Subject: Robot arm for our assembly tables

We assemble small power supplies in our own plants and repair our machines ourselves. We need a table-mounted four-axis SCARA robot arm, 1,000 a year, for placing parts and pressing them home.

It must reach 400 mm and carry 3 kg. It should cover everything from 130 to 400 mm from its main axis, through 100° either side of straight ahead. The tool end must come down to the table top and lift at least 110 mm above it. We need 4 m/s sideways at full stretch, 1.1 m/s vertically, 250 N of push, and 10 N·m of twist at one and a half turns a second. Repeatability: ±0.02 mm.

Our tables have M8 threads on a 150 mm square, with 6 mm pins midway along two opposite sides. Our grippers clamp on a 16 mm round shaft and take their lines through a hole of at least 10 mm. Bring one 15-pin D connector, two 4 mm air tubes and one 6 mm air tube from the base to the arm. Our control cabinets take 230 V single phase and drive four servo motors, 600 W together.

Nothing may stand higher than 800 mm above the table, and the arm may weigh 18 kg at most, because two fitters swap it by hand. The halls are dry, 10 to 35 °C. Earthing follows EN 60204-1.

When power fails, the tool must not drop, and a fitter must be able to free it by hand during set-up. The arm must know its position when it is switched on again. Moving cables are what we replace most. We want that done in an hour, without soldering and without taking the joints apart.

We can pay about €5,000 an arm, without the cabinet. You are machine builders with your own mills and lathes. Please keep all tooling within €120,000.

---

**What the work asks of each axis**

Two equal links of 200 mm give the 400 mm reach. To come in to 130 mm, the elbow must fold 2 × acos(130/400) = 142°, so I give it 146.6°. Links of 225 and 175 mm would need 145° for the same point. The outer arm runs above the inner one, with 5 mm between them, so that they can fold over each other.

I want full speed within 0.15 s. I take the outer arm as 7.8 kg acting at 0.3 m from the shoulder. With 3 kg at 0.4 m and the inner arm, the inertia is about 1.2 kg·m². Reaching 375°/s (6.5 rad/s) then takes about 53 N·m. About the elbow I estimate 0.27 kg·m², and 600°/s takes about 19 N·m.

**Shoulder and elbow without lost motion**

A planetary gearbox with 3 arcminutes of play would cost less, but at 400 mm that is 0.35 mm of lost motion, against an allowance of ±0.02 mm. Both joints therefore get bought strain wave reducers with crossed roller outputs.

The 600 W is shared as two 200 W motors for the arm and two 100 W motors for the tool. At 5,000 rpm, 80:1 gives the shoulder 375°/s and 50:1 gives the elbow 600°/s. At full stretch the tip reaches 6.54 × 0.4 + 10.47 × 0.2 = 4.7 m/s. The peak ratings are 74 and 34 N·m, above the 53 and 19 needed when one joint starts at a time. When both start the same way at full stretch, they must take longer. The motors' rated 0.64 N·m would give 51 and 32 N·m, more than the reducers' rated 34 and 16, so the cabinet must limit torque.

The shoulder motor hangs in the base with its shaft up. The elbow motor stands in the outer arm with its shaft down. Each is bolted to a turned 6061 adapter that also centres the reducer and carries a shaft seal and an O-ring, which keep the grease in.

**One shaft that lifts and turns**

A separate screw beside the tool shaft would need a carriage and a second guide. I buy a 16 mm ball screw spline with two rotary nuts and an 11 mm bore. The lower nut turns the shaft and the upper nut lifts it, so the lift motor must follow the roll to hold the height.

A 10 mm lead would reach only about 0.8 m/s at 5,000 rpm. With a 16 mm lead and a 45 to 48 tooth belt, the lift reaches 1.25 m/s. Pushing 250 N takes 250 × 0.016/(2π) × 45/48 = 0.60 N·m. The 100 W motor is rated 0.32 N·m and may take three times its rated current for short peaks.

For the roll, 10 N·m from 0.32 N·m needs at least 31:1, and 540°/s allows at most 55:1. A 24:1 gearhead and a 2:1 belt make 48:1, which gives 625°/s. At the 12 N·m limit the belt pulls 12/0.0286 = 419 N, so it is a 25 mm belt of 5 mm pitch.

Both motors stand side by side about 95 mm from the elbow, near the arm's widest place, not out at the nose. Their plates are slotted, so each drive drops into a slack belt and is drawn back.

**Holding the upper nut square**

The upper nut stands on four steel pillars above the roll pulley. They are only 26 mm apart along the arm, so a small difference in length tilts the nut. I grind them to 40 ±0.005 mm: 0.01 in 26 is 1 in 2,600. The nut's seat in the milled support is held to ±0.015 mm. The shaft is run through its stroke before the screws are tightened.

The lift motor stands on a 6 mm aluminium plate and three 14 mm aluminium posts, which carry its heat into the casting. The posts alone resist 0.04/(167 × 3 × 0.00014) = 0.57 K/W.

**Structure that suits 1,000 a year**

Milled from solid, each base would start as a 14 kg block. Instead it is a 190 mm length of hollow 6063 extrusion, with feet and an earthing rib in the section. It is milled where it mates and closed by two laser-cut steel panels. Those open ends are also the service doors.

The inner arm and the outer arm's tray are A356 gravity die castings. Pressure dies would take too much of the tooling money. Turned and laser-cut parts need no dies. Only the hood, cap and trim justify moulds; they are ABS V0.

Pushing 250 N at full reach bends the inner arm with 86 N·m where its pockets begin. Its ribbed section there sees about 14 MPa.

**Cables that a fitter can replace**

Running cables through the joints would hide them inside the reducers, and every replacement would mean dismantling the arm. I run one hose outside, from the base to the top of the outer arm. Its 25 mm bore is about half filled by a 17.6 mm bundle. The hose swivels in acetal guides with flared mouths at both ends.

The flexing harness has plugs, spade and ring terminals and push-in air tubes, and no soldered end. The D connectors have their own short tails, soldered on the bench. The hood is slotted at the back, so it comes off with the hose in place.

**Power failure and restart**

A spring brake on the lift motor closes when power goes, and a button on the arm releases it during set-up. A cell on a board in the base keeps the encoders' turn counts. It plugs in and sits in an open clip. If it is changed while the cabinet is on, no position is lost. The base is then open beside the 230 V motor feeds, so the cabinet must let these be locked off while the encoders stay supplied.

**Building and servicing it**

The shoulder drive drops into the base, followed by the board, the inner arm, and the outer arm with its elbow reducer. Then come the lower nut and roll drive, the upper nut with the shaft, the lift drive, the bracket and harness, the panels, and last the trim and hood. Dowels clock the reducers. A 5 mm pin through the inner arm finds the zero of both arm joints.

**Check against the brief**

The model below still lacks the roll brake with its taller hood, the inner arm's earth contact and the buffered stops. It can't be released until it has all three and the cabinet can lock off the motor feeds.

- **Reach and payload:** 400 mm is met by 2 × 200 mm. 3 kg is met on peak torque, at 53 of 74 and 19 of 34 N·m; average torque over a working cycle is to be tested.
- **Working area:** met, with the inner limit at 115 mm for 130, and the shoulder turning 130° each way for 100°. At 130 mm and 100° the shoulder stands at only 29°. At 130 mm, a lowered tool reaching more than 38 mm from its axis can touch the foot, so the grippers' sizes are still to be asked.
- **Tool height:** met, from 25.5 mm below the table top to 124.5 mm above, for 110 mm.
- **Speeds:** met by gearing, at 4.7 m/s, 1.25 m/s and 625°/s for 4 m/s, 1.1 m/s and 540°/s.
- **Push and twist:** the drives meet both in short peaks, at 250 N and 12 N·m; continuously they give 100 N and 8 N·m. How long each lasts must be asked, and the motors' heating worked out from it. The shoulder reducer's bearing must take 250 × 0.4 = 100 N·m of tilt, which is to be confirmed when ordering.
- **Repeatability:** to be tested. At 400 mm, ±0.02 mm is ±10 arcseconds of the shoulder, so the reducers' own repeatability must be confirmed first.
- **Table, gripper shaft, bore, user lines, 230 V and 600 W:** met, with bolt holes on a 150 mm square, 6 mm pin holes midway, a 16 mm shaft, an 11 mm bore for 10, one 15-pin D, two 4 mm tubes and one 6 mm, and 2 × 200 + 2 × 100 = 600 W at 230 V.
- **Height:** met. With the shoulder fully turned, the hose crown is estimated at 705 mm, or about 730 mm once the hood is 25 mm taller. Its 670 mm between guides at 304 and 488 mm can't rise past (304 + 488 + 670)/2 + 17 = 748 mm, or 773 mm with hood and hose 25 mm longer; 800 mm is allowed.
- **Mass:** met, about 16 kg of the 18 allowed; a roll brake like the lift's adds 0.3 kg.
- **Tool held at power failure:** not yet met. The roll has no brake, so 3.5 kg tries to screw the shaft down with 0.087 N·m. Only untested friction in the 48:1 drive resists that. Friction is no lock for a hanging load, so the roll motor needs a spring brake too, released by the same button. One like the lift's is 36 mm long where 18 mm is free, so the hood must be about 25 mm taller, and the wiring must be worked out.
- **Hand release and position at restart:** met, by the button and the cell, whose life is still to be worked out.
- **Earthing:** not yet met. The inner arm carries no cable and touches earth only through its joints. Greased bearings are no dependable bond, so a sliding contact must earth it at the shoulder, and be measured while the joint turns.
- **Heat at 35 °C and the one-hour cable change:** to be tested. The change needs no soldering and no joint opened, but it cuts three encoders off from the cell, so the elbow, lift and roll must be zeroed afterwards.
- **Price and tooling:** not costed; both must be, against €5,000 and €120,000, before release. The extruded base, gravity dies, laser-cut sheet and bought drives serve them.

Some weak spots remain. The arm joints stop on bare M6 screws. These hold the drive torque, at about 790 × 3.5/10.7 = 260 MPa of bending against 640 for class 8.8, but must be replaced after a full-speed crash of about 26 J at the shoulder or 15 J at the elbow. A screw that breaks there lets the arm swing on, so both joints need buffered stops, worked out for these energies plus those of the spinning rotors and the motors' push; they may cost a few degrees of travel, but no more than 4° at the elbow, which must still fold 142°. With both joints far over to the same side, the outer arm or lowered tool meets the base or its hose pipe, so the controller must block those corners. The pillar and seat tolerances can add up to more than 1 in 2,000, so both are measured on every piece, and a set past that must be reground. The hose's bending life needs a test. The ratings of the roll belt (800 N) and gearhead shaft (780 N against 515 N) must be confirmed when ordering.

design.py (build123d, millimetres) builds the pieces and their assembly, and ends with product, the parts list, where each made piece names the folder of its shop programs. Its other words: bodies: what moves as one, the first standing still; joins: how the copies of a body hold; joints: a tree, each at 0 in the pose drawn; holds_by: the pair that keeps a setting, or hand, or load; flexible: thin and springy; stops: copies that meet at the end of a range; couples: gears, screws, belts and cables; order: each copy with the way it comes from, and how far; show: about six seconds of the product at work; stands: false if it is held, hung or bolted down; mounted: what a wall, door or bench holds; yearly: how many are made in a year; spec: the ratings, loads, sizes and flows of such a product; drives: what moves each axis; tools: tool points with their payload; unit: two parts of one bought reducer or screw; harnesses: wires and cables with their ends, holds and runs, cut to length; tolerances: datums, sizes and fits that matter, by piece. Part 1 of 3:

FILE: design.py
import functools
import math
from types import SimpleNamespace as Sizes

from build123d import *


# Axes. A link's origin lies on its axis at table height; its x points to the next axis.
LINK = 200
FRONT = 180  # heading of the stretched arm
SHOULDER_POSE, ELBOW_POSE = -61, -68
SHOULDER_RANGE, ELBOW_RANGE, ROLL_RANGE, STROKE = 130, 146.6, 360, 150
ELBOW_LIMIT = 148.3  # its hard stop

# Shop standards
PITCH = {3: 0.5, 4: 0.7, 5: 0.8, 6: 1, 12: 1, 14: 1, 16: 1, 32: 1.5, 37: 1.588}
CLEAR = {3: 3.4, 4: 4.5, 5: 5.5, 6: 6.6, 8: 9}
LEAD = 0.5  # lead-in chamfer
PLAY = 0.04  # taken off every pilot and spigot
SHORT_THREAD, THREAD, DEEP_THREAD, LONG_THREAD = 7, 10, 12, 15  # depths of blind threads
LOCK_T = 0.9  # spring and serrated washers
RUN_OUT, REAM_RUN_OUT, REAM_STOCK = 3, 1, 0.2  # drilled hole under a blind thread, and under and inside a reamed one
CAST_DRAFT, STOCK, SPOT_FACE = 2, 1.5, 16
ROOM = 2  # across a pocket, more than the flange that lies in it
DOWEL_D, DOWEL_L, DOWEL_LEAD, DOWEL_IN = 4, 12, 0.63, 7  # ISO 8734 m6
DOWEL_PRESS, DOWEL_SLIP = 3.98, 4.02  # reamed holes: a dowel is pressed into the first, and slips into the second
ZERO_D, BLIND_REAM = 5, 8  # H7 holes for the pin that finds an axis's zero

# Base: a length of hollow extrusion
BASE_FRONT, BASE_REAR, BASE_HALF, BASE_TOP, BASE_EDGE = -64, 126, 65, 160, 2.5
ROOM_HALF, ROOM_FLOOR, ROOM_ROOF, ROOM_GUSSET = 58, 10, 146, 11
FOOT_HALF, FOOT_T, FOOT_NOSE, FOOT_NOSE_R, FOOT_CORNER = 85, 12, 31, 80, 6
RELIEF_HALF, RELIEF_H = 47, 3
RIB_Z = 80.5
RIB = [(0.5, 7.5), (-2.5, 10.5), (-2.5, 12), (0, 14), (0, 17.5), (-1, 18.5), (-1, 19.5), (0, 20.5)]  # out from the side, up from the rib's middle
PIN_X, PIN_D, BOLT_SQUARE = 41, 6, 150
FOOT_BOLTS = [(PIN_X + i * BOLT_SQUARE / 2, j * BOLT_SQUARE / 2) for i in (-1, 1) for j in (-1, 1)]
FOOT_PINS = [(PIN_X, j * BOLT_SQUARE / 2) for j in (-1, 1)]
FOOT_EARTH = (-66.5, 6.5)  # set in, so that the thread passes the anchor bolt's hole
EARTH_RIB, EARTH_RIB_T, EARTH_SETBACK, EARTH_HEEL = (-52.5, 33), 10, 12, 0.5  # inside the wall, milled back at each end, so that its screws face the openings
BASE_EARTHS = [(BASE_REAR - EARTH_SETBACK, 1), (BASE_FRONT + EARTH_SETBACK, -1)]  # x of the rib's ends, and the way they look
REAR_EARTH, FRONT_EARTH = (-36, 118), (-40, 100)  # studs on the panels
EARTH_PAD = 14  # bare metal under each ring terminal
BASE_CONDUIT = (100, 0)
SHOULDER_STOPS = [(103.5, -33.5), (103.5, 33.5)]  # the arm's flank meets them at 133 degrees
PANEL_W, PANEL_H, PANEL_Z, PANEL_T, PANEL_R, PANEL_GAP = 118, 149, 81.5, 2.5, 4, 0.25
PANEL_SCREWS = [(y, PANEL_Z + z) for y in (-54, 54) for z in (-69.5, 69.5)]
GLAND_AT, GLAND_THREAD, GLAND_SEAL_D, GLAND_SEAL = (-19, 56), 37, 31, (16, 32)  # PG29
BASE_UNIONS = [(34, 100.5), (34, 79), (34, 57.5)]
BASE_DSUB = (24, 32)
CABLE_D, CABLE_IN, CABLE_OUT = 25, 112, 226  # it runs on for 3 m to the cabinet

# Battery board on the base's floor
BOARD_X, BOARD_L, BOARD_W, BOARD_T, BOARD_POST = 70, 60, 96, 1.6, 10
BOARD_Z = ROOM_FLOOR + BOARD_POST
BOARD_HOLES = [(x, y) for x in (-25, 25) for y in (-43, 43)]
FLOOR_SCREWS = [(BOARD_X + x, y) for x, y in BOARD_HOLES]
CELL_AT, CELL_D, CELL_L, CELL_UP = (2, -29), 14.5, 50, 11
HOLDER_W, HOLDER_T, HOLDER_GRIP, HOLDER_PINS = 12, 0.4, 0.15, 8

# Servo motors, strain wave units and gearhead, to catalogue sizes
MOTOR_200 = Sizes(frame=60, flange=7.5, case=79.5, encoder=26, pilot=50, pilot_h=3, circle=70, screw=5, angles=(45, 135, 225, 315), journal=14, shaft=14, shaft_l=30, rotor=30, socket=58)
MOTOR_100 = Sizes(frame=40, flange=5, case=74.5, encoder=26, pilot=30, pilot_h=2.5, circle=46, screw=4, angles=(45, 225), journal=10, collar=3, shaft=8, shaft_l=25, rotor=19, socket=56)
BRAKE_L, SHAFT_FLAT, ENCODER_SOCKET = 36, 3.5, 8
LIFT_KEY_Z, LIFT_TAP = 12, 8  # the keyed shaft of a 40 frame servo: a 3 mm keyway, and M3 in its end
POWER_PINS, ENCODER_PINS, BRAKE_PINS = 6, 8, 2  # Micro-Fit, two rows
SOCKET_H = {POWER_PINS: 4, ENCODER_PINS: 1, BRAKE_PINS: 4}  # how far each socket stands out from the motor's frame
GEAR_20 = Sizes(ratio=80, flange=93, flange_t=10, body=72, length=38, pilot=56, pilot_h=3, teeth=50.8, race=58, hub=45, circle=82, screw=5,
                angles=tuple(22.5 + 45 * k for k in range(8)), out_circle=32, out_screw=6, out_count=8, o_ring=62)
GEAR_17 = Sizes(ratio=50, flange=79, flange_t=8, body=63, length=37, pilot=48, pilot_h=2, teeth=43.2, race=50, hub=38, circle=71, screw=4,
                angles=tuple(90 * k + a for k in range(4) for a in (-18, 18)), out_circle=27, out_screw=5, out_count=6, o_ring=54)
CUP_L, CAM_T, CAM_TOP, CAM_KEY_Z = 22, 7, 14.5, 3.5
KEY_5, KEY_4, KEY_3 = Sizes(width=5, length=16, floor=4, edge=0.3), Sizes(width=4, length=20, floor=3.5, edge=0.2), Sizes(width=3, length=10, floor=2.2, edge=0.2)
ADAPTER_T = 18  # from a motor's face to its reducer's flange
SEAL_D, SEAL_TIGHT, SEAL_T, SEAL_Z, O_CORD = 26, 0.2, 7, -14.2, 1.5
HEAD = Sizes(ratio=24, body=42, round=50, length=74, pilot=28, circle=35, journal=17, bearing=20, gears=26, collar=7, shaft=12, shaft_l=35, key_z=20, set_z=-62)

# Shoulder seat
SEAT_Z, SEAT_D, SEAT_RIM, SEAT_RIM_T, SEAT_CIRCLE, SEAT_COUNT = 140, 100, 120, 7, 110, 8
SEAT_DOWEL, SHOULDER_ZERO = (SEAT_CIRCLE / 2, 0), SEAT_CIRCLE / 2
HEAD_ROOM_D, HEAD_ROOM_H = 8, 4.4  # counterbore for an M4 cap screw

# Inner arm
ARM_Z, ARM_TOP, ARM_R1, ARM_R2, ARM_EDGE, ARM_DRAFT = 162, 197, 50, 45.3, 1.5, 1.5
NECK_D, NECK_Z = 79, 157
ARM_SKIN, ARM_WALL, ARM_RIB, ARM_POCKET, ARM_WEB, PILOT_DEPTH = 8, 8, 7, (54, 157), 10, 2.5
LAND_L, LAND_Z, LAND_R, ELBOW_ZERO = 10, 192, 8, 44  # milled lands for the elbow's stop, and the radius of its zero holes
COVER_D, COVER_T, COVER_CIRCLE, WELL_D = 65, 2.5, 53, 44
ARM_ZEROS = [(SHOULDER_ZERO, 0), (LINK - ELBOW_ZERO, 0)]  # with the arm stretched ahead, a pin drops into the seat and rises into the tray
SHOULDER_OUT = SEAT_Z + GEAR_20.length

# Outer arm: a tail round the elbow, a bulge at the motors, a nose round the quill
TRAY_Z, TRAY_TOP, TRAY_EDGE, TRIM_T = 202, 237, 2, 4.5
TAIL_R, NOSE_R = 53.5, 48
BULGE_X, BULGE_W, BULGE_R = 70, 62.5, 146
EAR, EAR_R = (-51.5, 21.7), 7
NOTCH_X, NOTCH_HALF, NOTCH_R, SILL_HALF, SILL_Z = -51.5, 23, 4, 19.5, 233.5
TAB_SCREWS = [(-12, 214), (12, 214)]
TRIM_SCREWS = [(-50, -24.5), (-50, 24.5), (207, -43.3), (207, 43.3)]
TRIM_SLOT, TRIM_PIN_DRAFT = 4.8, 0.6  # the tail's screws locate the trim; slots under the heads at the nose take up its shrinkage and growth
ELBOW_STOP, STOP_HEAD, STOP_WASHER, STOP_SPACER = (97, 0), 10, 1.6, 3
TRAY_WALL, TRAY_FLOOR, DECK_Z, DECK_ENDS, LOW_BOSS, ACCESSORY_BOSS = 5.5, 207, 214, (44, 160), 218, 222
ACCESSORY_HOLES = [(x, y) for x in (128, 156) for y in (-40, 40)]  # M4, 12 deep
TRAY_EARTH = (52, 49)
ELBOW_Z = DECK_Z + GEAR_17.flange_t
ELBOW_OUT = ELBOW_Z - GEAR_17.length
ELBOW_FLANGE_D = 80
RING_ANGLES, FLANGE_ANGLES = GEAR_17.angles[::2], GEAR_17.angles[1::2]  # four screws keep the reducer fast while the motor is off

# Hood, tower and cap
HOOD_INSET, HOOD_TOP, HOOD_DRAFT = 3.8, 457, 1.4
HOOD_WALL, HOOD_GAP = 2.5, 0.3
INSIDE_R, ROOT_R = HOOD_WALL / 2, HOOD_WALL / 4  # inside hood and cap: between walls, and at the foot of a boss
BEVEL_H, BEVEL_W = 10, 5.5
BACK_X, BACK_LEAN, SLOT_HALF, SLOT_DRAFT = -45.2, 2.5, 18.9, 0.95
SHOULDER_X, KNEE_Z = 118, 282
BLEND_W, BLEND_END, BLEND_STEPS = 4.5, 320, 48  # the cove between shoulder and tower: its width at the top, and the height at which it fades
FLANK_EDGE, FRONT_EDGE = (129, 193.5, 195), (136, 200, 201.5)  # x of brow, knee and toe at the two sides of the bevel
TOWER_FOOT, TOWER_HEAD = ((150, 32), (200, 40)), ((151, 26.5), (193.5, 34.8))  # x and radius, rear and front
RIM_Z, RIM_SLOPE, CAP_BAND, CROWN_Z, CROWN_SLOPE, CAP_TOP = 494.5, 15, 6.5, 512.2, 10, 525
CAP_RIM, CROWN, CAP_HOLE = ((-51.3, 27.3), (-4.5, 35.7)), ((-52.5, 22), (-4, 27)), 31
GUIDE_WALL, GUIDE_Z, GUIDE_LIP = 2, 504, 1  # the tool's lines run in a collar with rounded lips
DECK_HOLE = 40  # under the cap: the quill's top and its stop collar rise through it
CAP_SCREWS = [(140, 0), (172, -17), (172, 17)]
CAP_BOSS, CAP_PILOTS = (2.9, 3.15), (11.5, 13, 13)  # a boss's radii at foot and top, and the depth of each one's hole: the rear boss is the shortest
HOOD_SCREWS = [(x, y) for x in (-16, 62) for y in (-26, 26)]

# Harness bracket and what it carries
SHEET_T = 1.5
BRACKET_TOP, BRACKET_END, BRACKET_HALF, WING_X = HOOD_TOP - HOOD_WALL, 76, 31, -21
TAB_HALF, BACK_HALF, BRACKET_BEVEL = 18.5, 24, 8
BACK_TAPER = [(TAB_HALF, TRAY_TOP + 3), (BACK_HALF, BRACKET_TOP - 12)]
CHEEK_Y, CHEEK_H, STAY_X, STAY_W, STAY_T, STAY_TOE = 35, 20, 35, 22, 2.5, 50
STAY_HOLES, STAY_FOOT_Y, STAY_SCREW_Z = (-5.5, 5.5), 44.5, BRACKET_TOP - 13
CLINCH_HOLE = {3: 4.2, 4: 5.4}
ARM_CONDUIT, BUTTON_AT, ARM_DSUB_Z = (4, 0), (61, 0), 372
BRACKET_EARTH_Z = 412
ARM_UNIONS = [(41.5, -18), (41.5, 0), (41.5, 18)]
UNION_4 = Sizes(tube=4, thread=12, flats=14, out=13, back=13)
UNION_6 = Sizes(tube=6, thread=14, flats=17, out=17, back=13)
UNIONS = (UNION_4, UNION_4, UNION_6)
DSUB_PITCH, DSUB_MATED = 33.3, 6.3  # DA-15: between the jack screws, and from flange to flange
DSUB_NOSE, DSUB_CUT = (24.7, 7.9, 2.4), (28.8, 11.4, 3.4)  # width, height and corner; the plug's shell passes the cut-out for rear mounting
BUTTON_THREAD, BUTTON_DEPTH, BUTTON_TRAVEL = 16, 20, 1.5
CONDUIT_THREAD, FITTING_D, FITTING_H, FITTING_FLOOR, FITTING_TAIL = 32, 43, 39, 15, 11
CONDUIT_BORE, CONDUIT_D = 25, 33.5  # corrugated; the bundle in it is 17.6 across
FITTING_BORE, BUSH_BORE, BUSH_L, CLIP_Z, CLIP_SLOT, TOOTH_W, TOOTH_R = 27, 17.2, 16, 26, 3, 21, CONDUIT_D / 2 - 1.75
SLOT_X = 10.5  # the floor of the sleeve's slot, which passes the clip's tooth
SLEEVE_D, SLEEVE_BORE, SLEEVE_TOP = 37, 34, 310
SLEEVE_L, SWIVEL_L, SOCKET_D = SLEEVE_TOP - BASE_TOP - FITTING_FLOOR, 10, SLEEVE_D - 0.2  # the sleeve is pressed down to the socket's floor
MOUTH_R, MOUTH_ANGLE, MOUTH_LIP = 50, 9, 0.6  # a bell mouth to the inside of the conduit's tightest bend

# Ball screw spline, 16 x 16, and its housings
QUILL_D, QUILL_BORE, QUILL_Z, QUILL_L, QUILL_LEAD = 16, 11, 124.5, 375, 16
NUT = Sizes(ring=48, ring_l=15, flange=64, flange_t=6, circle=56, end=36, end_z=16, tail=31, end_circle=26)
SPLINE_TAIL, SCREW_TAIL = 34, 24
HOUSING_D, HOUSING_H, FLARE, FLARE_CUT, NUT_COVER_T, NUT_COVER_HOLE = 68, 20, 5, 35, 4.5, 32
COLLAR_D, COLLAR_T, COLLAR_UP, COLLAR_SLIT, CLAMP_X, CLAMP_SEAT = 35, 14, 36, 1.5, 12.3, 4
BUFFER_D, BUFFER_BORE, BUFFER_T, BUFFER_GAP = 28, 16.5, 5, 0.5
COLLAR_DOWN, CIRCLIP = 3, Sizes(groove=15.2, slot=1.1, t=1, back=2.2, lug=3.7, gap=3.3, eye=1.7)  # DIN 471 for 16
CUP_ROOF, CUP_HOLE, CUP_BORE = 5, 18, NUT.ring + 0.4
PILLARS = [(156, -40), (182, -37.5), (182, 37.5), (156, 40)]
PILLAR_D, PILLAR_L, PILLAR_BORE, SPIGOT_D, SPIGOT_L, SPIGOT_SEAT = 9, 40, 4.2, 6, 2.5, 3
SUPPORT_T, SUPPORT_R, SUPPORT_RECESS, SUPPORT_HOLE, SUPPORT_FILLET = 10, 34.5, 2, 44, 3.2
PILLAR_BAND, SUPPORT_BAND = 0.005, 0.015  # plus or minus, on a pillar's ground length and on the height of the support's seat
SUPPORT_Z = TRAY_TOP + PILLAR_L
SCREW_NUT_Z = SUPPORT_Z + SUPPORT_T - SUPPORT_RECESS + NUT.flange_t
CUP_H = QUILL_Z + QUILL_L - COLLAR_DOWN - COLLAR_T - 2 * BUFFER_T - STROKE - BUFFER_GAP - SCREW_NUT_Z

# Belt drives. The roll's peak torque pulls 419 N in a belt that bears 800, and puts 515 N on a gearhead shaft that bears 780
HTD_3M = Sizes(pitch=3, back=0.8, land=0.38, tooth=[(0.35, 1.15), (0.65, 0.94), (0.88, 0.55), (1.1, 0)], depth=1.28, root=0.9, flank=9, tip=0.3)
HTD_5M = Sizes(pitch=5, back=1.17, land=0.57, tooth=[(0.58, 1.94), (1.07, 1.61), (1.44, 0.97), (1.8, 0)], depth=2.16, root=1.52, flank=6, tip=0.48)
SKIRT_D, SKIRT_H, PULLEY_WELL, PULLEY_BORE, LIFT_FLANGE_T = 41, 4, 35, 18, 1.5
LIFT = Sizes(form=HTD_3M, small=45, large=48, teeth=119, width=9, face=12, apron=0, web=12, y=24, front=0, plate=6, boss=TRAY_TOP, z=SCREW_NUT_Z - NUT.end_z - 5.5)
ROLL = Sizes(form=HTD_5M, small=18, large=36, teeth=70, width=25, face=24, apron=3, web=6, y=-23, front=7, plate=4, boss=LOW_BOSS, z=DECK_Z + NUT.end_z + 10.5)
PLATE_REAR, PLATE_FRONT, PLATE_W, PLATE_R, PULL_EYE, PULL_EYE_D = -44, 48, 42, 4, (-35, 0), 6
REAR_POSTS, FRONT_POST, POST_D, POST_L = [(-30, -14), (-30, 14)], 39, 14, 40
SLACK, TAKE_UP = 7, 2  # a plate slides toward the quill, so that the flange passes the belt, and away from it
FLANGE_T, FLANGE_RISE, BELT_PLAY, PULLEY_HUB = 1.2, 2, 1.6, 6

UP = (Align.CENTER, Align.CENTER, Align.MIN)
HANG = (Align.CENTER, Align.CENTER, Align.MAX)
FLIP = Rot(180, 0, 0)


def sin(angle):
    return math.sin(math.radians(angle))


def cos(angle):
    return math.cos(math.radians(angle))


def tan(angle):
    return math.tan(math.radians(angle))


def polar(radius, angle, centre=(0, 0)):
    return centre[0] + radius * cos(angle), centre[1] + radius * sin(angle)


def bolt_circle(diameter, count, start=0, centre=(0, 0)):
    return [polar(diameter / 2, start + 360 * k / count, centre) for k in range(count)]


def flange_holes(unit):
    return [polar(unit.circle / 2, angle) for angle in unit.angles]


def output_holes(gear):
    return bolt_circle(gear.out_circle, gear.out_count)


def ring_dowel(gear):
    return gear.circle / 2, 0


def output_dowel(gear):
    return polar(gear.hub / 2 - DOWEL_D, 180 / gear.out_count)


def at_height(points, z, turn=Rot()):
    return [Pos(x, y, z) * turn for x, y in points]


def facing_x(points, x, way=1):
    """Places at (y, z) on an upright face that looks along x; their own x lies level."""
    return [Plane((x, y, z), x_dir=(0, way, 0), z_dir=(way, 0, 0)).location for y, z in points]


def tangent(a, radius_a, b, radius_b):
    """Heading of the normal of the left-hand common tangent from circle a to circle b."""
    return math.degrees(math.atan2(b[1] - a[1], b[0] - a[0]) + math.acos((radius_a - radius_b) / math.dist(a, b)))


def pitch_radius(form, teeth):
    return teeth * form.pitch / math.tau


def lay_out(drive):
    """Finds the motor's place from the belt's length, and the angles at which the pulleys mesh."""
    pitch = drive.form.pitch
    r1, r2 = drive.radii = pitch_radius(drive.form, drive.small), pitch_radius(drive.form, drive.large)
    free = drive.teeth * pitch - math.pi * (r1 + r2)
    drive.centres = (free + math.sqrt(free**2 - 8 * (r2 - r1) ** 2)) / 4
    drive.x = LINK - math.sqrt(drive.centres**2 - drive.y**2)
    drive.heading = -math.degrees(math.asin(drive.y / drive.centres))
    drive.normal = tangent((0, 0), r1, (drive.centres, 0), r2)
    drive.run = drive.centres * sin(drive.normal)
    drive.small_turn = drive.heading + drive.normal + 180 / drive.small
    drive.large_turn = drive.heading + drive.normal - math.degrees((pitch / 2 - drive.run) % pitch / r2)
    drive.slots = [*REAR_POSTS, (FRONT_POST, drive.front)]
    drive.posts = [(drive.x + x, drive.y + y) for x, y in drive.slots]
    drive.plate_top = drive.boss + POST_L + drive.plate
    drive.half = (drive.width + BELT_PLAY) / 2 + FLANGE_T


lay_out(LIFT)
lay_out(ROLL)
LIFT_SPACER = LIFT.plate_top - MOTOR_100.collar - LIFT.z - LIFT.half
QUILL_TURN = ROLL.large_turn - 2 * 360 / ROLL.large
ARM_FLANK = tangent((0, 0), ARM_R1, (LINK, 0), ARM_R2)
BULGE = (BULGE_X, BULGE_W - BULGE_R)
EAR_FLANK = tangent(EAR, EAR_R, (0, 0), TAIL_R)
REAR_FLANK = tangent((0, 0), TAIL_R, BULGE, BULGE_R)
FRONT_FLANK = tangent(BULGE, BULGE_R, (LINK, 0), NOSE_R)
RIM = Plane(Pos(LINK, 0, RIM_Z) * Rot(0, RIM_SLOPE, 0))
STAY_FEET = [(STAY_X + x, side * STAY_FOOT_Y) for side in (1, -1) for x in STAY_HOLES]
SEAT_SCREWS, COVER_SCREWS, HEAD_SCREWS = bolt_circle(SEAT_CIRCLE, SEAT_COUNT, 22.5), bolt_circle(COVER_CIRCLE, 3), bolt_circle(HEAD.circle, 4, 45)
BEARING_SCREWS, HOUSING_SCREWS, PULLEY_SCREWS = bolt_circle(NUT.circle, 6), bolt_circle(NUT.circle, 6, 30), bolt_circle(NUT.end_circle, 6)
ELBOW_RING_SCREWS, ELBOW_FLANGE_SCREWS = ([polar(GEAR_17.circle / 2, angle) for angle in angles] for angles in (RING_ANGLES, FLANGE_ANGLES))
DECK_SEATS = [(0, GEAR_17.flange, GEAR_17.body), (LINK, NUT.flange, NUT.ring)]
DECK_SCREWS = flange_holes(GEAR_17) + [(LINK + x, y) for x, y in BEARING_SCREWS + HOUSING_SCREWS]


# Sketches and features that several pieces share

def section(*points):
    """Half section (radius, height) for a revolve about z."""
    with BuildSketch(Plane.XZ) as sketch:
        Polygon(*points, align=None)
    return sketch.sketch


def hexagon(flats, z=0):
    with BuildSketch(Plane.XY.offset(z)) as sketch:
        RegularPolygon(flats / 2, 6, major_radius=False)
    return sketch.sketch


@functools.cache
def tapped_hole(size, depth):
    """A blind thread with its drilled run-out, from z = 0 down."""
    core = (size - PITCH[size]) / 2
    with BuildPart() as hole:
        revolve(section((0, 0), (size / 2, 0), (size / 2, -depth), (core, -depth), (core, -depth - RUN_OUT), (0, -depth - RUN_OUT - core * tan(20))), Axis.Z)
    return hole.part


@functools.cache
def seat(diameter, depth):
    """A bore with a lead-in, from z = 0 down."""
    r = diameter / 2
    with BuildPart() as bore:
        revolve(section((0, 0), (r + LEAD, 0), (r, -LEAD), (r, -depth), (0, -depth)), Axis.Z)
    return bore.part


def tap(places, size, depth):
    hole = tapped_hole(size, depth)
    with Locations(*places):
        add(hole, mode=Mode.SUBTRACT)


def bore(places, diameter, depth):
    hole = seat(diameter, depth)
    with Locations(*places):
        add(hole, mode=Mode.SUBTRACT)


def drill(places, diameter, depth):
    with Locations(*places):
        Cylinder(diameter / 2, depth, align=HANG, mode=Mode.SUBTRACT)


def ream_blind(places, diameter):
    """A reamed hole with its drilled run-out."""
    r, end = diameter / 2, -BLIND_REAM - REAM_RUN_OUT
    core = round(diameter - REAM_STOCK, 1) / 2
    with BuildPart(mode=Mode.PRIVATE) as hole:
        revolve(section((0, 0), (r, 0), (r, -BLIND_REAM), (core, -BLIND_REAM), (core, end), (0, end - core * tan(20))), Axis.Z)
    with Locations(*places):
        add(hole.part, mode=Mode.SUBTRACT)


def countersink(places, depth):
    """Holes for ISO 10642 M3."""
    drill(places, CLEAR[3], depth)
    with Locations(*places):
        Cone(CLEAR[3] / 2, 1.12 * 3, 1.12 * 3 - CLEAR[3] / 2, align=HANG, mode=Mode.SUBTRACT)


def egg(rear, front, inset=0):
    """Two circles (x, radius) and their tangents."""
    (x0, r0), (x1, r1) = rear, front
    angle = tangent((x0, 0), r0, (x1, 0), r1)
    a, b = (polar(r0 - inset, side * angle, (x0, 0)) for side in (1, -1))
    c, d = (polar(r1 - inset, side * angle, (x1, 0)) for side in (-1, 1))
    with BuildSketch() as sketch:
        with BuildLine():
            ThreePointArc(a, (x0 - r0 + inset, 0), b)
            Line(b, c)
            ThreePointArc(c, (x1 + r1 - inset, 0), d)
            Line(d, a)
        make_face()
    return sketch.face()


def arm_plan(z, inset, ears=False):
    """The outer arm's outline at height z; the tray and the trim have two ears at the tail."""
    left = [polar(TAIL_R - inset, REAR_FLANK), polar(BULGE_R - inset, REAR_FLANK, BULGE), polar(BULGE_R - inset, FRONT_FLANK, BULGE),
            polar(NOSE_R - inset, FRONT_FLANK, (LINK, 0)), polar(TAIL_R - inset, EAR_FLANK), polar(EAR_R - inset, EAR_FLANK, EAR), polar(EAR_R - inset, 180, EAR)]
    right = [(x, -y) for x, y in left]
    with BuildSketch() as sketch:
        with BuildLine():
            ThreePointArc(right[3], (LINK + NOSE_R - inset, 0), left[3])
            for side, p in ((1, left), (-1, right)):
                Line(p[0], p[1])
                RadiusArc(p[1], p[2], side * (BULGE_R - inset))
                Line(p[2], p[3])
                if ears:
                    RadiusArc(p[4], p[0], side * (TAIL_R - inset))
                    Line(p[5], p[4])
                    RadiusArc(p[6], p[5], side * (EAR_R - inset))
            if ears:
                Line(left[6], right[6])
            else:
                ThreePointArc(left[0], (inset - TAIL_R, 0), right[0])
        make_face()
    return Pos(0, 0, z) * sketch.face()


def dsub_outline(width, height, corner):
    with BuildSketch() as sketch:
        Trapezoid(width + 2 * corner * (1 / tan(40) - 1), height, 80, rotation=180)
        fillet(sketch.vertices(), corner)
    return sketch.sketch


def dsub_cut_out():
    with BuildSketch() as sketch:
        add(dsub_outline(*DSUB_CUT))
        SlotCenterToCenter(DSUB_PITCH, 3.2)
    return sketch.sketch


def bent_sheet(plane, *points, thickness=SHEET_T):
    """The section of a sheet whose middle runs through the points, bent on a radius of one thickness."""
    with BuildSketch(plane) as sketch:
        with BuildLine():
            FilletPolyline(*points, radius=1.5 * thickness)
        trace(line_width=thickness)
    return sketch.sketch


# Base

def base_profile(foot_stock=0):
    """The extrusion's section, in (y, z)."""
    side = [(BASE_HALF + out, RIB_Z - up) for out, up in RIB[::-1]] + [(BASE_HALF + out, RIB_Z + up) for out, up in RIB]
    outer = [(RELIEF_HALF, RELIEF_H), (RELIEF_HALF + RELIEF_H + foot_stock, -foot_stock), (FOOT_HALF, -foot_stock), (FOOT_HALF, FOOT_T), (BASE_HALF, FOOT_T), *side, (BASE_HALF, BASE_TOP)]
    inner = [(ROOM_HALF - ROOM_GUSSET, ROOM_FLOOR), (ROOM_HALF, ROOM_FLOOR + ROOM_GUSSET), (ROOM_HALF, ROOM_ROOF)]
    with BuildSketch() as room:
        Polygon(*inner, *[(-y, z) for y, z in inner[::-1]], align=None)
        fillet(room.vertices(), 4)
        SlotCenterPoint((-ROOM_HALF, EARTH_RIB[1]), EARTH_RIB, EARTH_RIB_T, mode=Mode.SUBTRACT)
        fillet(room.vertices().sort_by_distance((-ROOM_HALF, EARTH_RIB[1]))[:2], 2)
    with BuildSketch() as profile:
        Polygon(*outer, *[(-y, z) for y, z in outer[::-1]], align=None)
        fillet(profile.vertices().group_by(Axis.Y)[-1], BASE_EDGE)
        add(room.sketch, mode=Mode.SUBTRACT)
    return profile.face()


def foot_edge(side):
    """The milled edge of a foot, from the front to the rear."""
    with BuildLine() as edge:
        nose = RadiusArc((BASE_FRONT, side * BASE_HALF), (BASE_FRONT + FOOT_NOSE, side * FOOT_HALF), side * FOOT_NOSE_R)
        heel = RadiusArc((BASE_REAR - FOOT_CORNER, side * FOOT_HALF), (BASE_REAR, side * (FOOT_HALF - FOOT_CORNER)), side * FOOT_CORNER)
        Line(nose @ 1, heel @ 0)
    return edge.edges()


def foot_plan():
    with BuildSketch() as plan:
        with BuildLine():
            add(foot_edge(1) + foot_edge(-1))
            Line((BASE_FRONT, -BASE_HALF), (BASE_FRONT, BASE_HALF))
            Line((BASE_REAR, FOOT_CORNER - FOOT_HALF), (BASE_REAR, FOOT_HALF - FOOT_CORNER))
        make_face()
    return plan.face()


def panel_outline(gap=0):
    with BuildSketch() as sketch:
        with Locations((0, PANEL_Z)):
            RectangleRounded(PANEL_W + 2 * gap, PANEL_H + 2 * gap, PANEL_R + gap)
    return sketch.face()


def make_base():
    with BuildPart() as base:
        extrude(Plane.YZ.offset(BASE_FRONT) * base_profile(), BASE_REAR - BASE_FRONT, dir=(1, 0, 0))
        with BuildSketch():
            Rectangle(4 * BASE_REAR, 4 * FOOT_HALF)
            add(foot_plan(), mode=Mode.SUBTRACT)
        extrude(amount=FOOT_T, mode=Mode.SUBTRACT)
        for x, way in ((BASE_FRONT + PANEL_T, -1), (BASE_REAR - PANEL_T, 1)):
            extrude(Plane.YZ.offset(x) * panel_outline(PANEL_GAP), PANEL_T, dir=(way, 0, 0), mode=Mode.SUBTRACT)
            tap(facing_x(PANEL_SCREWS, x, way), 3, SHORT_THREAD)
        tap(facing_x([FOOT_EARTH], BASE_REAR), 4, THREAD)
        ledge = BASE_TOP - SEAT_RIM_T
        bore([Pos(0, 0, BASE_TOP)], SEAT_RIM + 2 * PANEL_GAP, SEAT_RIM_T)
        bore([Pos(0, 0, ledge)], SEAT_D, ledge - ROOM_ROOF)
        drill(at_height(SEAT_SCREWS, ledge), 4, ledge - ROOM_ROOF)
        drill(at_height([SEAT_DOWEL], ledge), DOWEL_PRESS, ledge - ROOM_ROOF)
        drill(at_height(SHOULDER_STOPS, BASE_TOP), 6, BASE_TOP - ROOM_ROOF)
        drill(at_height([BASE_CONDUIT], BASE_TOP), CONDUIT_THREAD, BASE_TOP - ROOM_ROOF)
        drill(at_height(FOOT_BOLTS, FOOT_T), CLEAR[8], FOOT_T)
        drill(at_height(FOOT_PINS, FOOT_T), PIN_D, FOOT_T)  # H7
        for x, way in BASE_EARTHS:
            with BuildSketch(Plane.YZ.offset(x)), Locations((EARTH_HEEL - ROOM_HALF, EARTH_RIB[1])):
                Rectangle(EARTH_PAD, EARTH_PAD, align=(Align.MIN, Align.CENTER))
            extrude(amount=way * EARTH_SETBACK, mode=Mode.SUBTRACT)
            tap(facing_x([EARTH_RIB], x, way), 4, THREAD)
        countersink(at_height(FLOOR_SCREWS, RELIEF_H, FLIP), ROOM_FLOOR - RELIEF_H)
    return base.part


def make_front_panel():
    with BuildPart() as panel:
        extrude(panel_outline(), PANEL_T)
        countersink(at_height(PANEL_SCREWS, PANEL_T), PANEL_T)
    return panel.part


def rear_panel_blank():
    with BuildSketch() as blank:
        add(panel_outline())
        with Locations(GLAND_AT):
            Circle(GLAND_THREAD / 2 + 0.2, mode=Mode.SUBTRACT)
        for place, union in zip(BASE_UNIONS, UNIONS):
            with Locations(place):
                Circle(union.thread / 2 + 0.2, mode=Mode.SUBTRACT)
        add(Pos(BASE_DSUB) * dsub_cut_out(), mode=Mode.SUBTRACT)
    return blank.face()


def make_rear_panel():
    with BuildPart() as panel:
        extrude(rear_panel_blank(), PANEL_T)
        countersink(at_height(PANEL_SCREWS, PANEL_T), PANEL_T)
    return panel.part


def bell_mouth(top):
    """Three points of its half section: the lip's crest, where the lip meets the flare, and where the flare meets the bore."""
    throat = SLEEVE_BORE / 2, top - MOUTH_LIP - (MOUTH_R - MOUTH_LIP) * sin(MOUTH_ANGLE)
    flare = polar(MOUTH_R, 180 - MOUTH_ANGLE, (throat[0] + MOUTH_R, throat[1]))
    return (flare[0] + MOUTH_LIP * cos(MOUTH_ANGLE), top), flare, throat


def make_conduit_guide(diameter, length):
    """An acetal bush in which the conduit swivels and bends with no edge against it."""
    r, (crest, flare, throat) = diameter / 2, bell_mouth(length)
    with BuildPart() as guide:
        with BuildSketch(Plane.XZ):
            with BuildLine():
                Polyline(throat, (throat[0], 0), (r - LEAD, 0), (r, 3 * LEAD), (r, length), crest)
                RadiusArc(flare, crest, MOUTH_LIP)
                RadiusArc(throat, flare, MOUTH_R)
            make_face()
        revolve(axis=Axis.Z)
    return guide.part


def make_conduit_sleeve():
    with BuildPart() as sleeve:
        add(make_conduit_guide(SLEEVE_D, SLEEVE_L))
        with Locations((SLOT_X, 0, CLIP_Z - FITTING_FLOOR)):
            Box(SLEEVE_D, SLEEVE_D, CLIP_SLOT, align=(Align.MIN, Align.CENTER, Align.CENTER), mode=Mode.SUBTRACT)
    return sleeve.part


def make_swivel_ring():
    """Pressed into the hood's fitting, flush with its mouth."""
    return make_conduit_guide(SLEEVE_D, SWIVEL_L)


def make_battery_board():
    with BuildPart() as board:
        with BuildSketch():
            Rectangle(BOARD_L, BOARD_W)
            with Locations(*BOARD_HOLES):
                Circle(1.6, mode=Mode.SUBTRACT)
            with Locations(*bolt_circle(HOLDER_PINS, 2, centre=CELL_AT)):
                Circle(0.6, mode=Mode.SUBTRACT)
        extrude(amount=BOARD_T)
    return board.part


# Shoulder and elbow. A joint's parts have z = 0 under the reducer's flange, and +z toward its output.

def adapter_bores(gear):
    """The inside of a motor adapter, as two half sections: from the motor's face, and from the reducer's."""
    motor, seal, pilot = MOTOR_200.pilot / 2, SEAL_D / 2, gear.pilot / 2
    floor, lip, step = -ADAPTER_T + MOTOR_200.pilot_h + 0.3, SEAL_Z + SEAL_T, -gear.pilot_h - 0.3
    return ([(motor + LEAD, -ADAPTER_T), (motor, LEAD - ADAPTER_T), (motor, floor), (seal + 0.3, floor), (seal, floor + 0.8), (seal, lip), (seal - 3, lip)],
            [(pilot + LEAD, 0), (pilot, -LEAD), (pilot, step), (seal + 1, step), (seal + 1, lip + 1.4), (seal - 3, lip + 1.4)])


def o_ring_groove(gear):
    middle = (gear.o_ring + O_CORD) / 2
    return [(middle - 1.05, 0), (middle - 1.05, -1.15), (middle + 1.05, -1.15), (middle + 1.05, 0)]


def seat_outside():
    """The shoulder seat's outer half section, from the motor's face up."""
    r, top = (SEAT_D - PLAY) / 2, BASE_TOP - SEAT_Z
    return [(r - 1, -ADAPTER_T), (r, 1 - ADAPTER_T), (r, top - SEAT_RIM_T), (SEAT_RIM / 2, top - SEAT_RIM_T), (SEAT_RIM / 2, top)]


def seat_well():
    r, top = GEAR_20.flange / 2 + 0.5, BASE_TOP - SEAT_Z
    return [(r + LEAD, top), (r, top - LEAD), (r, 0)]


def make_shoulder_seat():
    motor_side, gear_side = adapter_bores(GEAR_20)
    screws = at_height(SEAT_SCREWS, BASE_TOP - SEAT_Z)
    with BuildPart() as cup:
        revolve(section(*motor_side, *gear_side[::-1], *o_ring_groove(GEAR_20), *seat_well()[::-1], *seat_outside()[::-1]), Axis.Z)
        drill(screws, CLEAR[4], SEAT_RIM_T)
        drill(screws, HEAD_ROOM_D, HEAD_ROOM_H)
        drill(at_height([SEAT_DOWEL], BASE_TOP - SEAT_Z), DOWEL_SLIP, SEAT_RIM_T)
        drill(at_height([(-SHOULDER_ZERO, 0)], BASE_TOP - SEAT_Z), ZERO_D, SEAT_RIM_T)
        ream_blind(at_height([ring_dowel(GEAR_20)], 0), DOWEL_PRESS)
        tap(at_height(flange_holes(GEAR_20), 0), GEAR_20.screw, DEEP_THREAD)
        tap(at_height(flange_holes(MOTOR_200), -ADAPTER_T, FLIP), MOTOR_200.screw, THREAD)
    return cup.part


def make_elbow_flange():
    motor_side, gear_side = adapter_bores(GEAR_17)
    r = ELBOW_FLANGE_D / 2
    with BuildPart() as flange:
        revolve(section(*motor_side, *gear_side[::-1], *o_ring_groove(GEAR_17), (r - LEAD, 0), (r, -LEAD), (r, LEAD - ADAPTER_T), (r - LEAD, -ADAPTER_T)), Axis.Z)
        drill(at_height(ELBOW_FLANGE_SCREWS, 0), CLEAR[4], ADAPTER_T)
        for z, angles in ((-ADAPTER_T, FLANGE_ANGLES), (-HEAD_ROOM_H, RING_ANGLES)):  # open pockets for the screws' heads
            with BuildSketch(Plane.XY.offset(z)):
                for angle in angles:
                    SlotCenterPoint(polar(r, angle), polar(GEAR_17.circle / 2, angle), HEAD_ROOM_D)
            extrude(amount=HEAD_ROOM_H, mode=Mode.SUBTRACT)
        tap(at_height(flange_holes(MOTOR_200), -ADAPTER_T, FLIP), MOTOR_200.screw, THREAD)
    return flange.part


def make_circular_spline(gear):
    teeth, pilot, body, flange = gear.teeth / 2, (gear.pilot - PLAY) / 2, (gear.body - PLAY) / 2, gear.flange / 2
    with BuildPart() as ring:
        revolve(section((teeth, -gear.pilot_h), (pilot - LEAD, -gear.pilot_h), (pilot, LEAD - gear.pilot_h), (pilot, 0), (flange, 0), (flange, gear.flange_t),
                        (body, gear.flange_t), (body, CUP_L), (teeth + 1.5, CUP_L), (teeth + 1.5, CAM_T), (teeth, CAM_T)), Axis.Z)
        drill(at_height(flange_holes(gear), gear.flange_t), CLEAR[gear.screw], gear.flange_t)
        drill(at_height([ring_dowel(gear)], gear.flange_t), DOWEL_SLIP, gear.flange_t)
    return ring.part


def make_output_bearing(gear):
    race, body, top = gear.race / 2, (gear.body - PLAY) / 2, gear.length - 3
    middle = (CUP_L + top) / 2
    with BuildPart() as ring:
        revolve(section((race, CUP_L), (body, CUP_L), (body, top - 1), (body - 1, top), (race, top), (race, middle + 3), (race - 3, middle), (race, middle - 3)), Axis.Z)
    return ring.part


def make_flexspline(gear):
    """The thin cup, on the output bearing's inner ring."""
    cup, race, hub, top = gear.teeth / 2 - 0.1, gear.race / 2 - 0.05, (gear.hub - PLAY) / 2, gear.length - 3
    middle = (CUP_L + top) / 2
    with BuildPart() as output:
        revolve(section((0, CUP_L - 1.4), (cup - 0.6, CUP_L - 1.4), (cup - 0.6, 0), (cup, 0), (cup, CUP_L - 0.6), (12, CUP_L - 0.6), (12, CUP_L + 0.5), (race, CUP_L + 0.5),
                        (race, middle - 3), (race - 3, middle), (race, middle + 3), (race, top), (hub, top), (hub, gear.length - 0.3), (hub - 0.3, gear.length), (0, gear.length)), Axis.Z)
        drill(at_height(output_holes(gear), gear.length), gear.out_screw, 12)
        drill(at_height([output_dowel(gear)], gear.length), DOWEL_SLIP, DOWEL_IN)
    return output.part


def make_wave_generator(gear):
    """The cam in its thin ball bearing; its floor is screwed against the motor shaft's end."""
    r, shaft, end = gear.teeth / 2 - 0.75, MOTOR_200.shaft / 2, MOTOR_200.shaft_l - ADAPTER_T
    with BuildPart() as cam:
        revolve(section((shaft + LEAD, -5), (12, -5), (12, 0), (r - 5, 0), (r - 5, 2), (r - 1.5, 2), (r - 1.5, 0), (r, 0), (r, CAM_T), (r - 1.5, CAM_T), (r - 1.5, CAM_T - 2),
                        (r - 5, CAM_T - 2), (r - 5, CAM_T), (12, CAM_T), (12, CAM_TOP), (CLEAR[4] / 2, CAM_TOP), (CLEAR[4] / 2, end), (shaft, end), (shaft, LEAD - 5)), Axis.Z)
        with Locations((shaft, 0, end)):
            Box(4.6, 5, end + 5, align=HANG, mode=Mode.SUBTRACT)
    return cam.part


def make_shaft_seal():
    shaft, r = (MOTOR_200.shaft - PLAY) / 2, (SEAL_D + SEAL_TIGHT) / 2
    with BuildPart() as seal:
        revolve(section((shaft + 1.5, 0), (r, 0), (r, SEAL_T - LEAD), (r - 0.4, SEAL_T), (r - 1.6, SEAL_T), (r - 1.6, 2), (shaft + 2.2, 2), (shaft + 2.4, 6.4), (shaft + 1.4, 6.4), (shaft, 5)), Axis.Z)
    return seal.part


def make_o_ring(gear):
    with BuildPart() as ring:
        Torus((gear.o_ring + O_CORD) / 2, O_CORD / 2)
    return ring.part


def make_key(size):
    """DIN 6885 A."""
    with BuildPart() as key:
        with BuildSketch():
            SlotOverall(size.length, size.width)
        extrude(amount=size.width)
        chamfer(key.faces().filter_by(Axis.Z).edges(), size.edge)
    return key.part


def key_bed(size, z):
    """The floor of a keyway in a shaft on z."""
    return Plane((size.floor, 0, z), x_dir=(0, 0, 1), z_dir=(1, 0, 0))


def keyway(size, z):
    with BuildPart() as slot:
        with BuildSketch(key_bed(size, z)):
            SlotOverall(size.length, size.width)
        extrude(amount=size.width)
    return slot.part


# Servo motors: z = 0 on the flange's face, the shaft along +z, the sockets toward +x

def motor_outline(motor, z):
    with BuildSketch(Plane.XY.offset(z)) as outline:
        RectangleRounded(motor.frame, motor.frame, 3)
        with PolarLocations(motor.circle / 2 + 6, 4, 45):
            SlotCenterToCenter(12, 2 * motor.screw + 1, mode=Mode.SUBTRACT)
    return outline.sketch


def socket(motor, z, pins):
    """A Micro-Fit socket on the motor's side."""
    mouth, width = motor.frame / 2 + SOCKET_H[pins], 1.5 * pins + 0.9
    with Locations((mouth - 4, 0, z)):
        Box(8, width + 3, 10)
    with Locations((mouth - 3.1, 0, z)):
        Box(6.2, width + 0.3, 7.2, mode=Mode.SUBTRACT)


def make_stator(motor):
    with BuildPart() as case:
        with BuildSketch():
            RectangleRounded(motor.frame, motor.frame, 3)
        extrude(amount=-motor.flange)
        extrude(motor_outline(motor, -motor.case), motor.case - motor.flange)
        Cylinder((motor.pilot - PLAY) / 2, motor.pilot_h, align=UP)
        chamfer(case.edges().sort_by(Axis.Z)[-1], LEAD)
        drill(at_height(flange_holes(motor), 0), CLEAR[motor.screw], motor.flange)
        Hole(motor.journal / 2 + 0.02)
        drill([Pos(0, 0, -14)], motor.rotor + 1, motor.case)
        socket(motor, -motor.socket, POWER_PINS)
    return case.part


def make_rotor(motor, brake=0):
    shaft, drum, tail = (motor.shaft - PLAY) / 2, motor.rotor / 2, -motor.case - brake
    with BuildPart() as rotor:
        revolve(section((0, motor.shaft_l), (shaft - LEAD, motor.shaft_l), (shaft, motor.shaft_l - LEAD), (shaft, -14.2), (drum, -14.2), (drum, 0.2 - motor.case), (3, 0.2 - motor.case),
                        (3, tail - 10), (9, tail - 10), (9, tail - 12), (0, tail - 12)), Axis.Z)  # shaft, magnets and code disc
        if motor.journal > motor.shaft:
            with Locations((0, 0, motor.collar)):
                Cylinder((motor.journal - PLAY) / 2, motor.shaft_l, align=HANG)
        if motor is MOTOR_200:
            add(keyway(KEY_5, ADAPTER_T + CAM_KEY_Z), mode=Mode.SUBTRACT)
            drill([Pos(0, 0, motor.shaft_l)], 4, 12)
        elif brake:
            add(keyway(KEY_3, LIFT_KEY_Z), mode=Mode.SUBTRACT)
            drill([Pos(0, 0, motor.shaft_l)], 3, LIFT_TAP)
        else:
            with Locations((0, 0, motor.shaft_l)), PolarLocations(SHAFT_FLAT + 1, 2, 0, 180):
                Box(2, motor.shaft, 19, align=HANG, mode=Mode.SUBTRACT)
    return rotor.part


def make_encoder(motor):
    r = motor.frame / 2 - 1
    with BuildPart() as cap:
        revolve(section((3.04, 0), (r, 0), (r, 2 - motor.encoder), (r - 2, -motor.encoder), (0, -motor.encoder), (0, -16), (11, -16), (11, -7), (3.04, -7)), Axis.Z)
        socket(motor, -ENCODER_SOCKET, ENCODER_PINS)
    return cap.part


def make_brake():
    with BuildPart() as brake:
        extrude(motor_outline(MOTOR_100, -BRAKE_L), BRAKE_L)
        Hole(3.04)
        socket(MOTOR_100, -BRAKE_L / 2, BRAKE_PINS)
    return brake.part


def make_gearhead():
    journal, floor = HEAD.journal / 2 + PLAY, -HEAD.bearing - HEAD.gears
    with BuildPart() as case:
        Cylinder(HEAD.body / 2, HEAD.round, align=HANG)
        Cylinder((HEAD.pilot - PLAY) / 2, 2, align=UP)
        with BuildSketch(Plane.XY.offset(-HEAD.length)):
            RectangleRounded(MOTOR_100.frame, MOTOR_100.frame, 3)
        extrude(amount=HEAD.length - HEAD.round)
        revolve(section((0, 2), (journal, 2), (journal, -HEAD.bearing), (16, -HEAD.bearing), (16, floor), (10, floor), (10, 3 - HEAD.length), (MOTOR_100.pilot / 2, 3 - HEAD.length),
                        (MOTOR_100.pilot / 2, -HEAD.length), (0, -HEAD.length)), Axis.Z, mode=Mode.SUBTRACT)
        drill(at_height(HEAD_SCREWS, 0), 4, 8)
        drill(at_height(flange_holes(MOTOR_100), -HEAD.length, FLIP), 4, 10)
        drill(facing_x([(0, HEAD.set_z)], HEAD.body / 2), 6, 12)  # for the key to the sun's set screw
    return case.part


def make_planet_carrier():
    shaft, journal, face = (HEAD.shaft - PLAY) / 2, HEAD.journal / 2, -HEAD.bearing - 0.2
    with BuildPart() as carrier:
        revolve(section((0, HEAD.shaft_l), (shaft - LEAD, HEAD.shaft_l), (shaft, HEAD.shaft_l - LEAD), (shaft, HEAD.collar), (journal, HEAD.collar),
                        (journal, face), (15, face), (15, face - 4.8), (0, face - 4.8)), Axis.Z)
        with Locations((0, 0, face - 4.8)), PolarLocations(10.65, 3):
            Cylinder(2, 20.8, align=HANG)
        with Locations((0, 0, face - 5.8), (0, 0, face - 17.6)), PolarLocations(10.65, 3):
            Cylinder(5.25, 8, align=HANG)
        add(keyway(KEY_4, HEAD.key_z), mode=Mode.SUBTRACT)
        drill([Pos(0, 0, HEAD.shaft_l)], 4, 12)
    return carrier.part

def make_sun_gear():
    mouth, floor, root = 4 - HEAD.length, MOTOR_100.shaft_l + 0.5 - HEAD.length, -HEAD.bearing - HEAD.gears - 0.5
    with BuildPart() as sun:
        revolve(section((0, root + 9.5), (5.3, root + 9.5), (5.3, root), (9.7, root), (9.7, mouth), (MOTOR_100.shaft / 2, mouth), (MOTOR_100.shaft / 2, floor), (0, floor)), Axis.Z)
        drill(facing_x([(0, HEAD.set_z)], 10), 4, 7)
    return sun.part


# Inner arm

def arm_outline(z, inset=0):
    return Pos(0, 0, z) * egg((0, ARM_R1), (LINK, ARM_R2), inset + max(z - ARM_Z - ARM_EDGE, 0) * tan(ARM_DRAFT))


def stop_lands():
    """The two ends of the cutter's path at each flank, where the elbow's stop screw meets it."""
    head = polar(ELBOW_STOP[0], ELBOW_LIMIT, (LINK, 0))
    middle = polar(LAND_R - STOP_HEAD / 2, ARM_FLANK, head)
    ends = [polar(LAND_L / 2, ARM_FLANK + turn, middle) for turn in (90, -90)]
    return [ends, [(x, -y) for x, y in ends[::-1]]]


@functools.cache
def arm_casting():
    """The inner arm's cast form: a bar with four ribbed pockets underneath, a neck at the shoulder, square edges at the stop's lands, and stock on its top."""
    outlines = [arm_outline(ARM_Z, 1), arm_outline(ARM_Z + ARM_EDGE), arm_outline(ARM_TOP - ARM_EDGE), arm_outline(ARM_TOP + STOCK, ARM_EDGE + STOCK)]
    half = [(x, ARM_R1 + (ARM_R2 - ARM_R1) * x / LINK - ARM_WALL) for x in ARM_POCKET]
    with BuildPart() as pockets:
        with BuildSketch(Plane.XY.offset(ARM_Z)) as plan:
            Polygon(*[(x, -y) for x, y in half], *half[::-1], align=None)
            with Locations((sum(ARM_POCKET) / 2, 0)):
                Rectangle(LINK, ARM_RIB, mode=Mode.SUBTRACT)
                Rectangle(ARM_RIB, LINK, mode=Mode.SUBTRACT)
            fillet(plan.vertices(), 7)
        extrude(amount=ARM_TOP - ARM_SKIN - ARM_Z, taper=CAST_DRAFT)
        fillet(pockets.edges().group_by(Axis.Z)[-1], 3)
    with BuildPart() as edges:
        loft([arm_outline(ARM_TOP - ARM_EDGE), arm_outline(ARM_TOP + STOCK)], ruled=True)
        with Locations((LINK + ELBOW_STOP[0] * cos(ELBOW_LIMIT), 0, ARM_TOP)):
            Box(LAND_L + LAND_R, LINK, 4 * ARM_EDGE, mode=Mode.INTERSECT)
    with BuildPart() as arm:
        loft(outlines, ruled=True)
        add(edges.part)
        add(pockets.part, mode=Mode.SUBTRACT)
        with Locations((0, 0, NECK_Z)):
            Cone(NECK_D / 2 - 0.2, NECK_D / 2, ARM_Z - NECK_Z, align=UP)
    return arm.part


def arm_hubs():
    """Each hub's reducer, its output face (z into the arm), and how far the arm reaches behind and beyond that face."""
    return [(GEAR_20, Pos(0, 0, SHOULDER_OUT), SHOULDER_OUT - NECK_Z, ARM_TOP - SHOULDER_OUT),
            (GEAR_17, Pos(LINK, 0, ELBOW_OUT) * FLIP, ARM_TOP - ELBOW_OUT, ELBOW_OUT - ARM_Z)]


def make_inner_arm():
    with BuildPart() as arm:
        add(arm_casting())
        split(bisect_by=Plane.XY.offset(ARM_TOP), keep=Keep.BOTTOM)
        for gear, face, behind, beyond in arm_hubs():
            drill([face * Pos(0, 0, -PILOT_DEPTH)], gear.body + ROOM, behind)
            bore([face * Pos(0, 0, -PILOT_DEPTH) * FLIP], gear.hub, PILOT_DEPTH)
            drill([face * Pos(0, 0, beyond)], COVER_D + 2 * PANEL_GAP, COVER_T)
            drill([face * Pos(0, 0, beyond)], WELL_D, beyond - ARM_WEB)
            drill([face * place for place in at_height(output_holes(gear), ARM_WEB)], CLEAR[gear.out_screw], ARM_WEB)
            drill([face * Pos(*output_dowel(gear), ARM_WEB)], DOWEL_PRESS, ARM_WEB)
            tap([face * place for place in at_height(COVER_SCREWS, beyond - COVER_T)], 3, SHORT_THREAD)
        drill(at_height(ARM_ZEROS, ARM_TOP), ZERO_D, ARM_TOP - ARM_Z)
        with BuildSketch(Plane.XY.offset(LAND_Z)):
            for start, end in stop_lands():
                SlotCenterPoint((Vector(start) + Vector(end)) / 2, end, 2 * LAND_R)
        extrude(amount=ARM_TOP - LAND_Z, mode=Mode.SUBTRACT)
    return arm.part


def make_arm_cover():
    with BuildPart() as cover:
        Cylinder(COVER_D / 2, COVER_T, align=UP)
        countersink(at_height(COVER_SCREWS, COVER_T), COVER_T)
    return cover.part


# Tray and trim

def tray_inset(z):
    return (TRAY_TOP - z) * tan(ARM_DRAFT)


def pad(x0, x1, y0, y1, top, radius):
    """A drafted boss that stands on the tray's floor; the sizes are those of its top."""
    height = top - TRAY_FLOOR + 1
    grow = height * tan(CAST_DRAFT)
    with BuildPart() as boss:
        with BuildSketch(Plane(((x0 + x1) / 2, (y0 + y1) / 2, TRAY_FLOOR - 1))):
            RectangleRounded(x1 - x0 + 2 * grow, abs(y1 - y0) + 2 * grow, radius + grow)
        extrude(amount=height, taper=CAST_DRAFT)
    return boss.part


@functools.cache
def tray_casting():
    """The tray as cast, with stock on its rim, decks and bosses."""
    top, low, outside = TRAY_TOP + STOCK, LOW_BOSS + STOCK, BULGE_W + 10
    pads = [pad(-outside, DECK_ENDS[0], -outside, outside, DECK_Z + STOCK, 3), pad(DECK_ENDS[1], LINK + outside, -outside, outside, DECK_Z + STOCK, 3),
            pad(0, LINK, -2.5, 2.5, DECK_Z - 1, 1), pad(ELBOW_STOP[0] - 2.5, ELBOW_STOP[0] + 2.5, -outside, outside, DECK_Z - 1, 1)]
    pads += [pad(LIFT.posts[0][0] - POST_D / 2, ROLL.posts[1][0] + POST_D / 2, ROLL.posts[1][1], LIFT.posts[0][1], DECK_Z, 3)]
    pads += [pad(-outside, NOTCH_X + 11.8, y - 4, y + 4, z + 4, 3) for y, z in TAB_SCREWS]
    pads += [pad(STAY_X - STAY_W / 2, STAY_X + STAY_W / 2, side * (STAY_FOOT_Y - 6), side * outside, top + 1, 4) for side in (1, -1)]
    pads += [pad(STAY_X, TRAY_EARTH[0] + 5, TRAY_EARTH[1] - 4.5, outside, top + 1, 4)]
    pads += [pad(x - 5.5, x + 5.5, y - math.copysign(reach, y), math.copysign(outside, y), z, 5)
             for places, reach, z in ((PILLARS, 4.6, top + 1), (TRIM_SCREWS[2:], 5.2, top + 1), (ACCESSORY_HOLES[:2], 5.2, ACCESSORY_BOSS)) for x, y in places]
    # the rear accessory bosses are fed along the walls, from the nose's deck
    pads += [pad(x, LINK, y, math.copysign(outside, y), DECK_Z + STOCK, 3) for x, y in ACCESSORY_HOLES[:2]]
    with BuildPart() as room:
        loft([arm_plan(TRAY_FLOOR, TRAY_WALL + (top - TRAY_FLOOR) * tan(CAST_DRAFT)), arm_plan(top, TRAY_WALL)], ruled=True)
        fillet(room.edges().group_by(Axis.Z)[0], 3)
        add(pads, mode=Mode.SUBTRACT)
        for places, r, z in ((LIFT.posts, POST_D / 2 + 0.3, top + 1), (ROLL.posts, POST_D / 2 + 0.3, low), ([ELBOW_STOP], 7, DECK_Z)):
            with Locations(*at_height(places, z)):
                Cone(r + (z - TRAY_Z) * tan(CAST_DRAFT), r, z - TRAY_Z, align=HANG, mode=Mode.SUBTRACT)
    edge = TRAY_Z + TRAY_EDGE
    with BuildPart() as tray:
        loft([arm_plan(TRAY_Z - STOCK, tray_inset(edge) + TRAY_EDGE + STOCK, True), arm_plan(edge, tray_inset(edge), True), arm_plan(top, tray_inset(top), True)], ruled=True)
        add(room.part, mode=Mode.SUBTRACT)
    return tray.part


def notch_outline():
    with BuildSketch() as notch:
        with Locations((NOTCH_X - 10, 0)):
            RectangleRounded(20, 2 * NOTCH_HALF, NOTCH_R)
    return notch.face()


def make_tray():
    deck = DECK_Z - TRAY_Z
    with BuildPart() as tray:
        add(tray_casting())
        split(bisect_by=Plane.XY.offset(TRAY_TOP), keep=Keep.BOTTOM)
        split(bisect_by=Plane.XY.offset(TRAY_Z))
        for x, flange, body in DECK_SEATS:
            drill([Pos(x, 0, DECK_Z + STOCK)], flange + ROOM, STOCK)
            bore([Pos(x, 0, DECK_Z)], body, deck)
        drill(at_height(DECK_SCREWS, DECK_Z), 4, deck)
        drill(at_height([ELBOW_STOP], DECK_Z), 6, deck)
        drill(at_height(ROLL.posts, LOW_BOSS + STOCK), SPOT_FACE, STOCK)
        drill(at_height(ROLL.posts, LOW_BOSS), 4, LOW_BOSS - TRAY_Z)
        drill(at_height([ring_dowel(GEAR_17)], DECK_Z), DOWEL_PRESS, deck)
        ream_blind([Pos(-ELBOW_ZERO, 0, TRAY_Z) * FLIP], ZERO_D)
        tap(at_height(LIFT.posts, TRAY_TOP), 4, LONG_THREAD)
        tap(at_height(STAY_FEET + [TRAY_EARTH], TRAY_TOP), 4, THREAD)
        tap(at_height(PILLARS, TRAY_TOP) + at_height(ACCESSORY_HOLES, TRAY_Z, FLIP), 4, DEEP_THREAD)
        drill(at_height(PILLARS + LIFT.posts, TRAY_TOP) + at_height(ROLL.posts, LOW_BOSS), SPIGOT_D, SPIGOT_SEAT)
        tap(at_height(TRIM_SCREWS, TRAY_TOP), 3, SHORT_THREAD)
        extrude(Pos(0, 0, TRAY_Z) * notch_outline(), TRAY_TOP - TRAY_Z, mode=Mode.SUBTRACT)
        with Locations((NOTCH_X, 0, SILL_Z)):
            Box(24, 2 * SILL_HALF, TRAY_TOP - SILL_Z, align=UP, mode=Mode.SUBTRACT)
        tap(facing_x(TAB_SCREWS, NOTCH_X, -1), 3, SHORT_THREAD)
    return tray.part


def trim_groove():
    """Cores out the wide nose from below."""
    with BuildPart() as groove:
        with BuildSketch(Plane((LINK, 0, TRAY_TOP))):
            SlotArc(Edge.make_circle(NOSE_R - 3.9, start_angle=-68, end_angle=68), 3.2)
        extrude(amount=2, taper=5)
    return groove.part
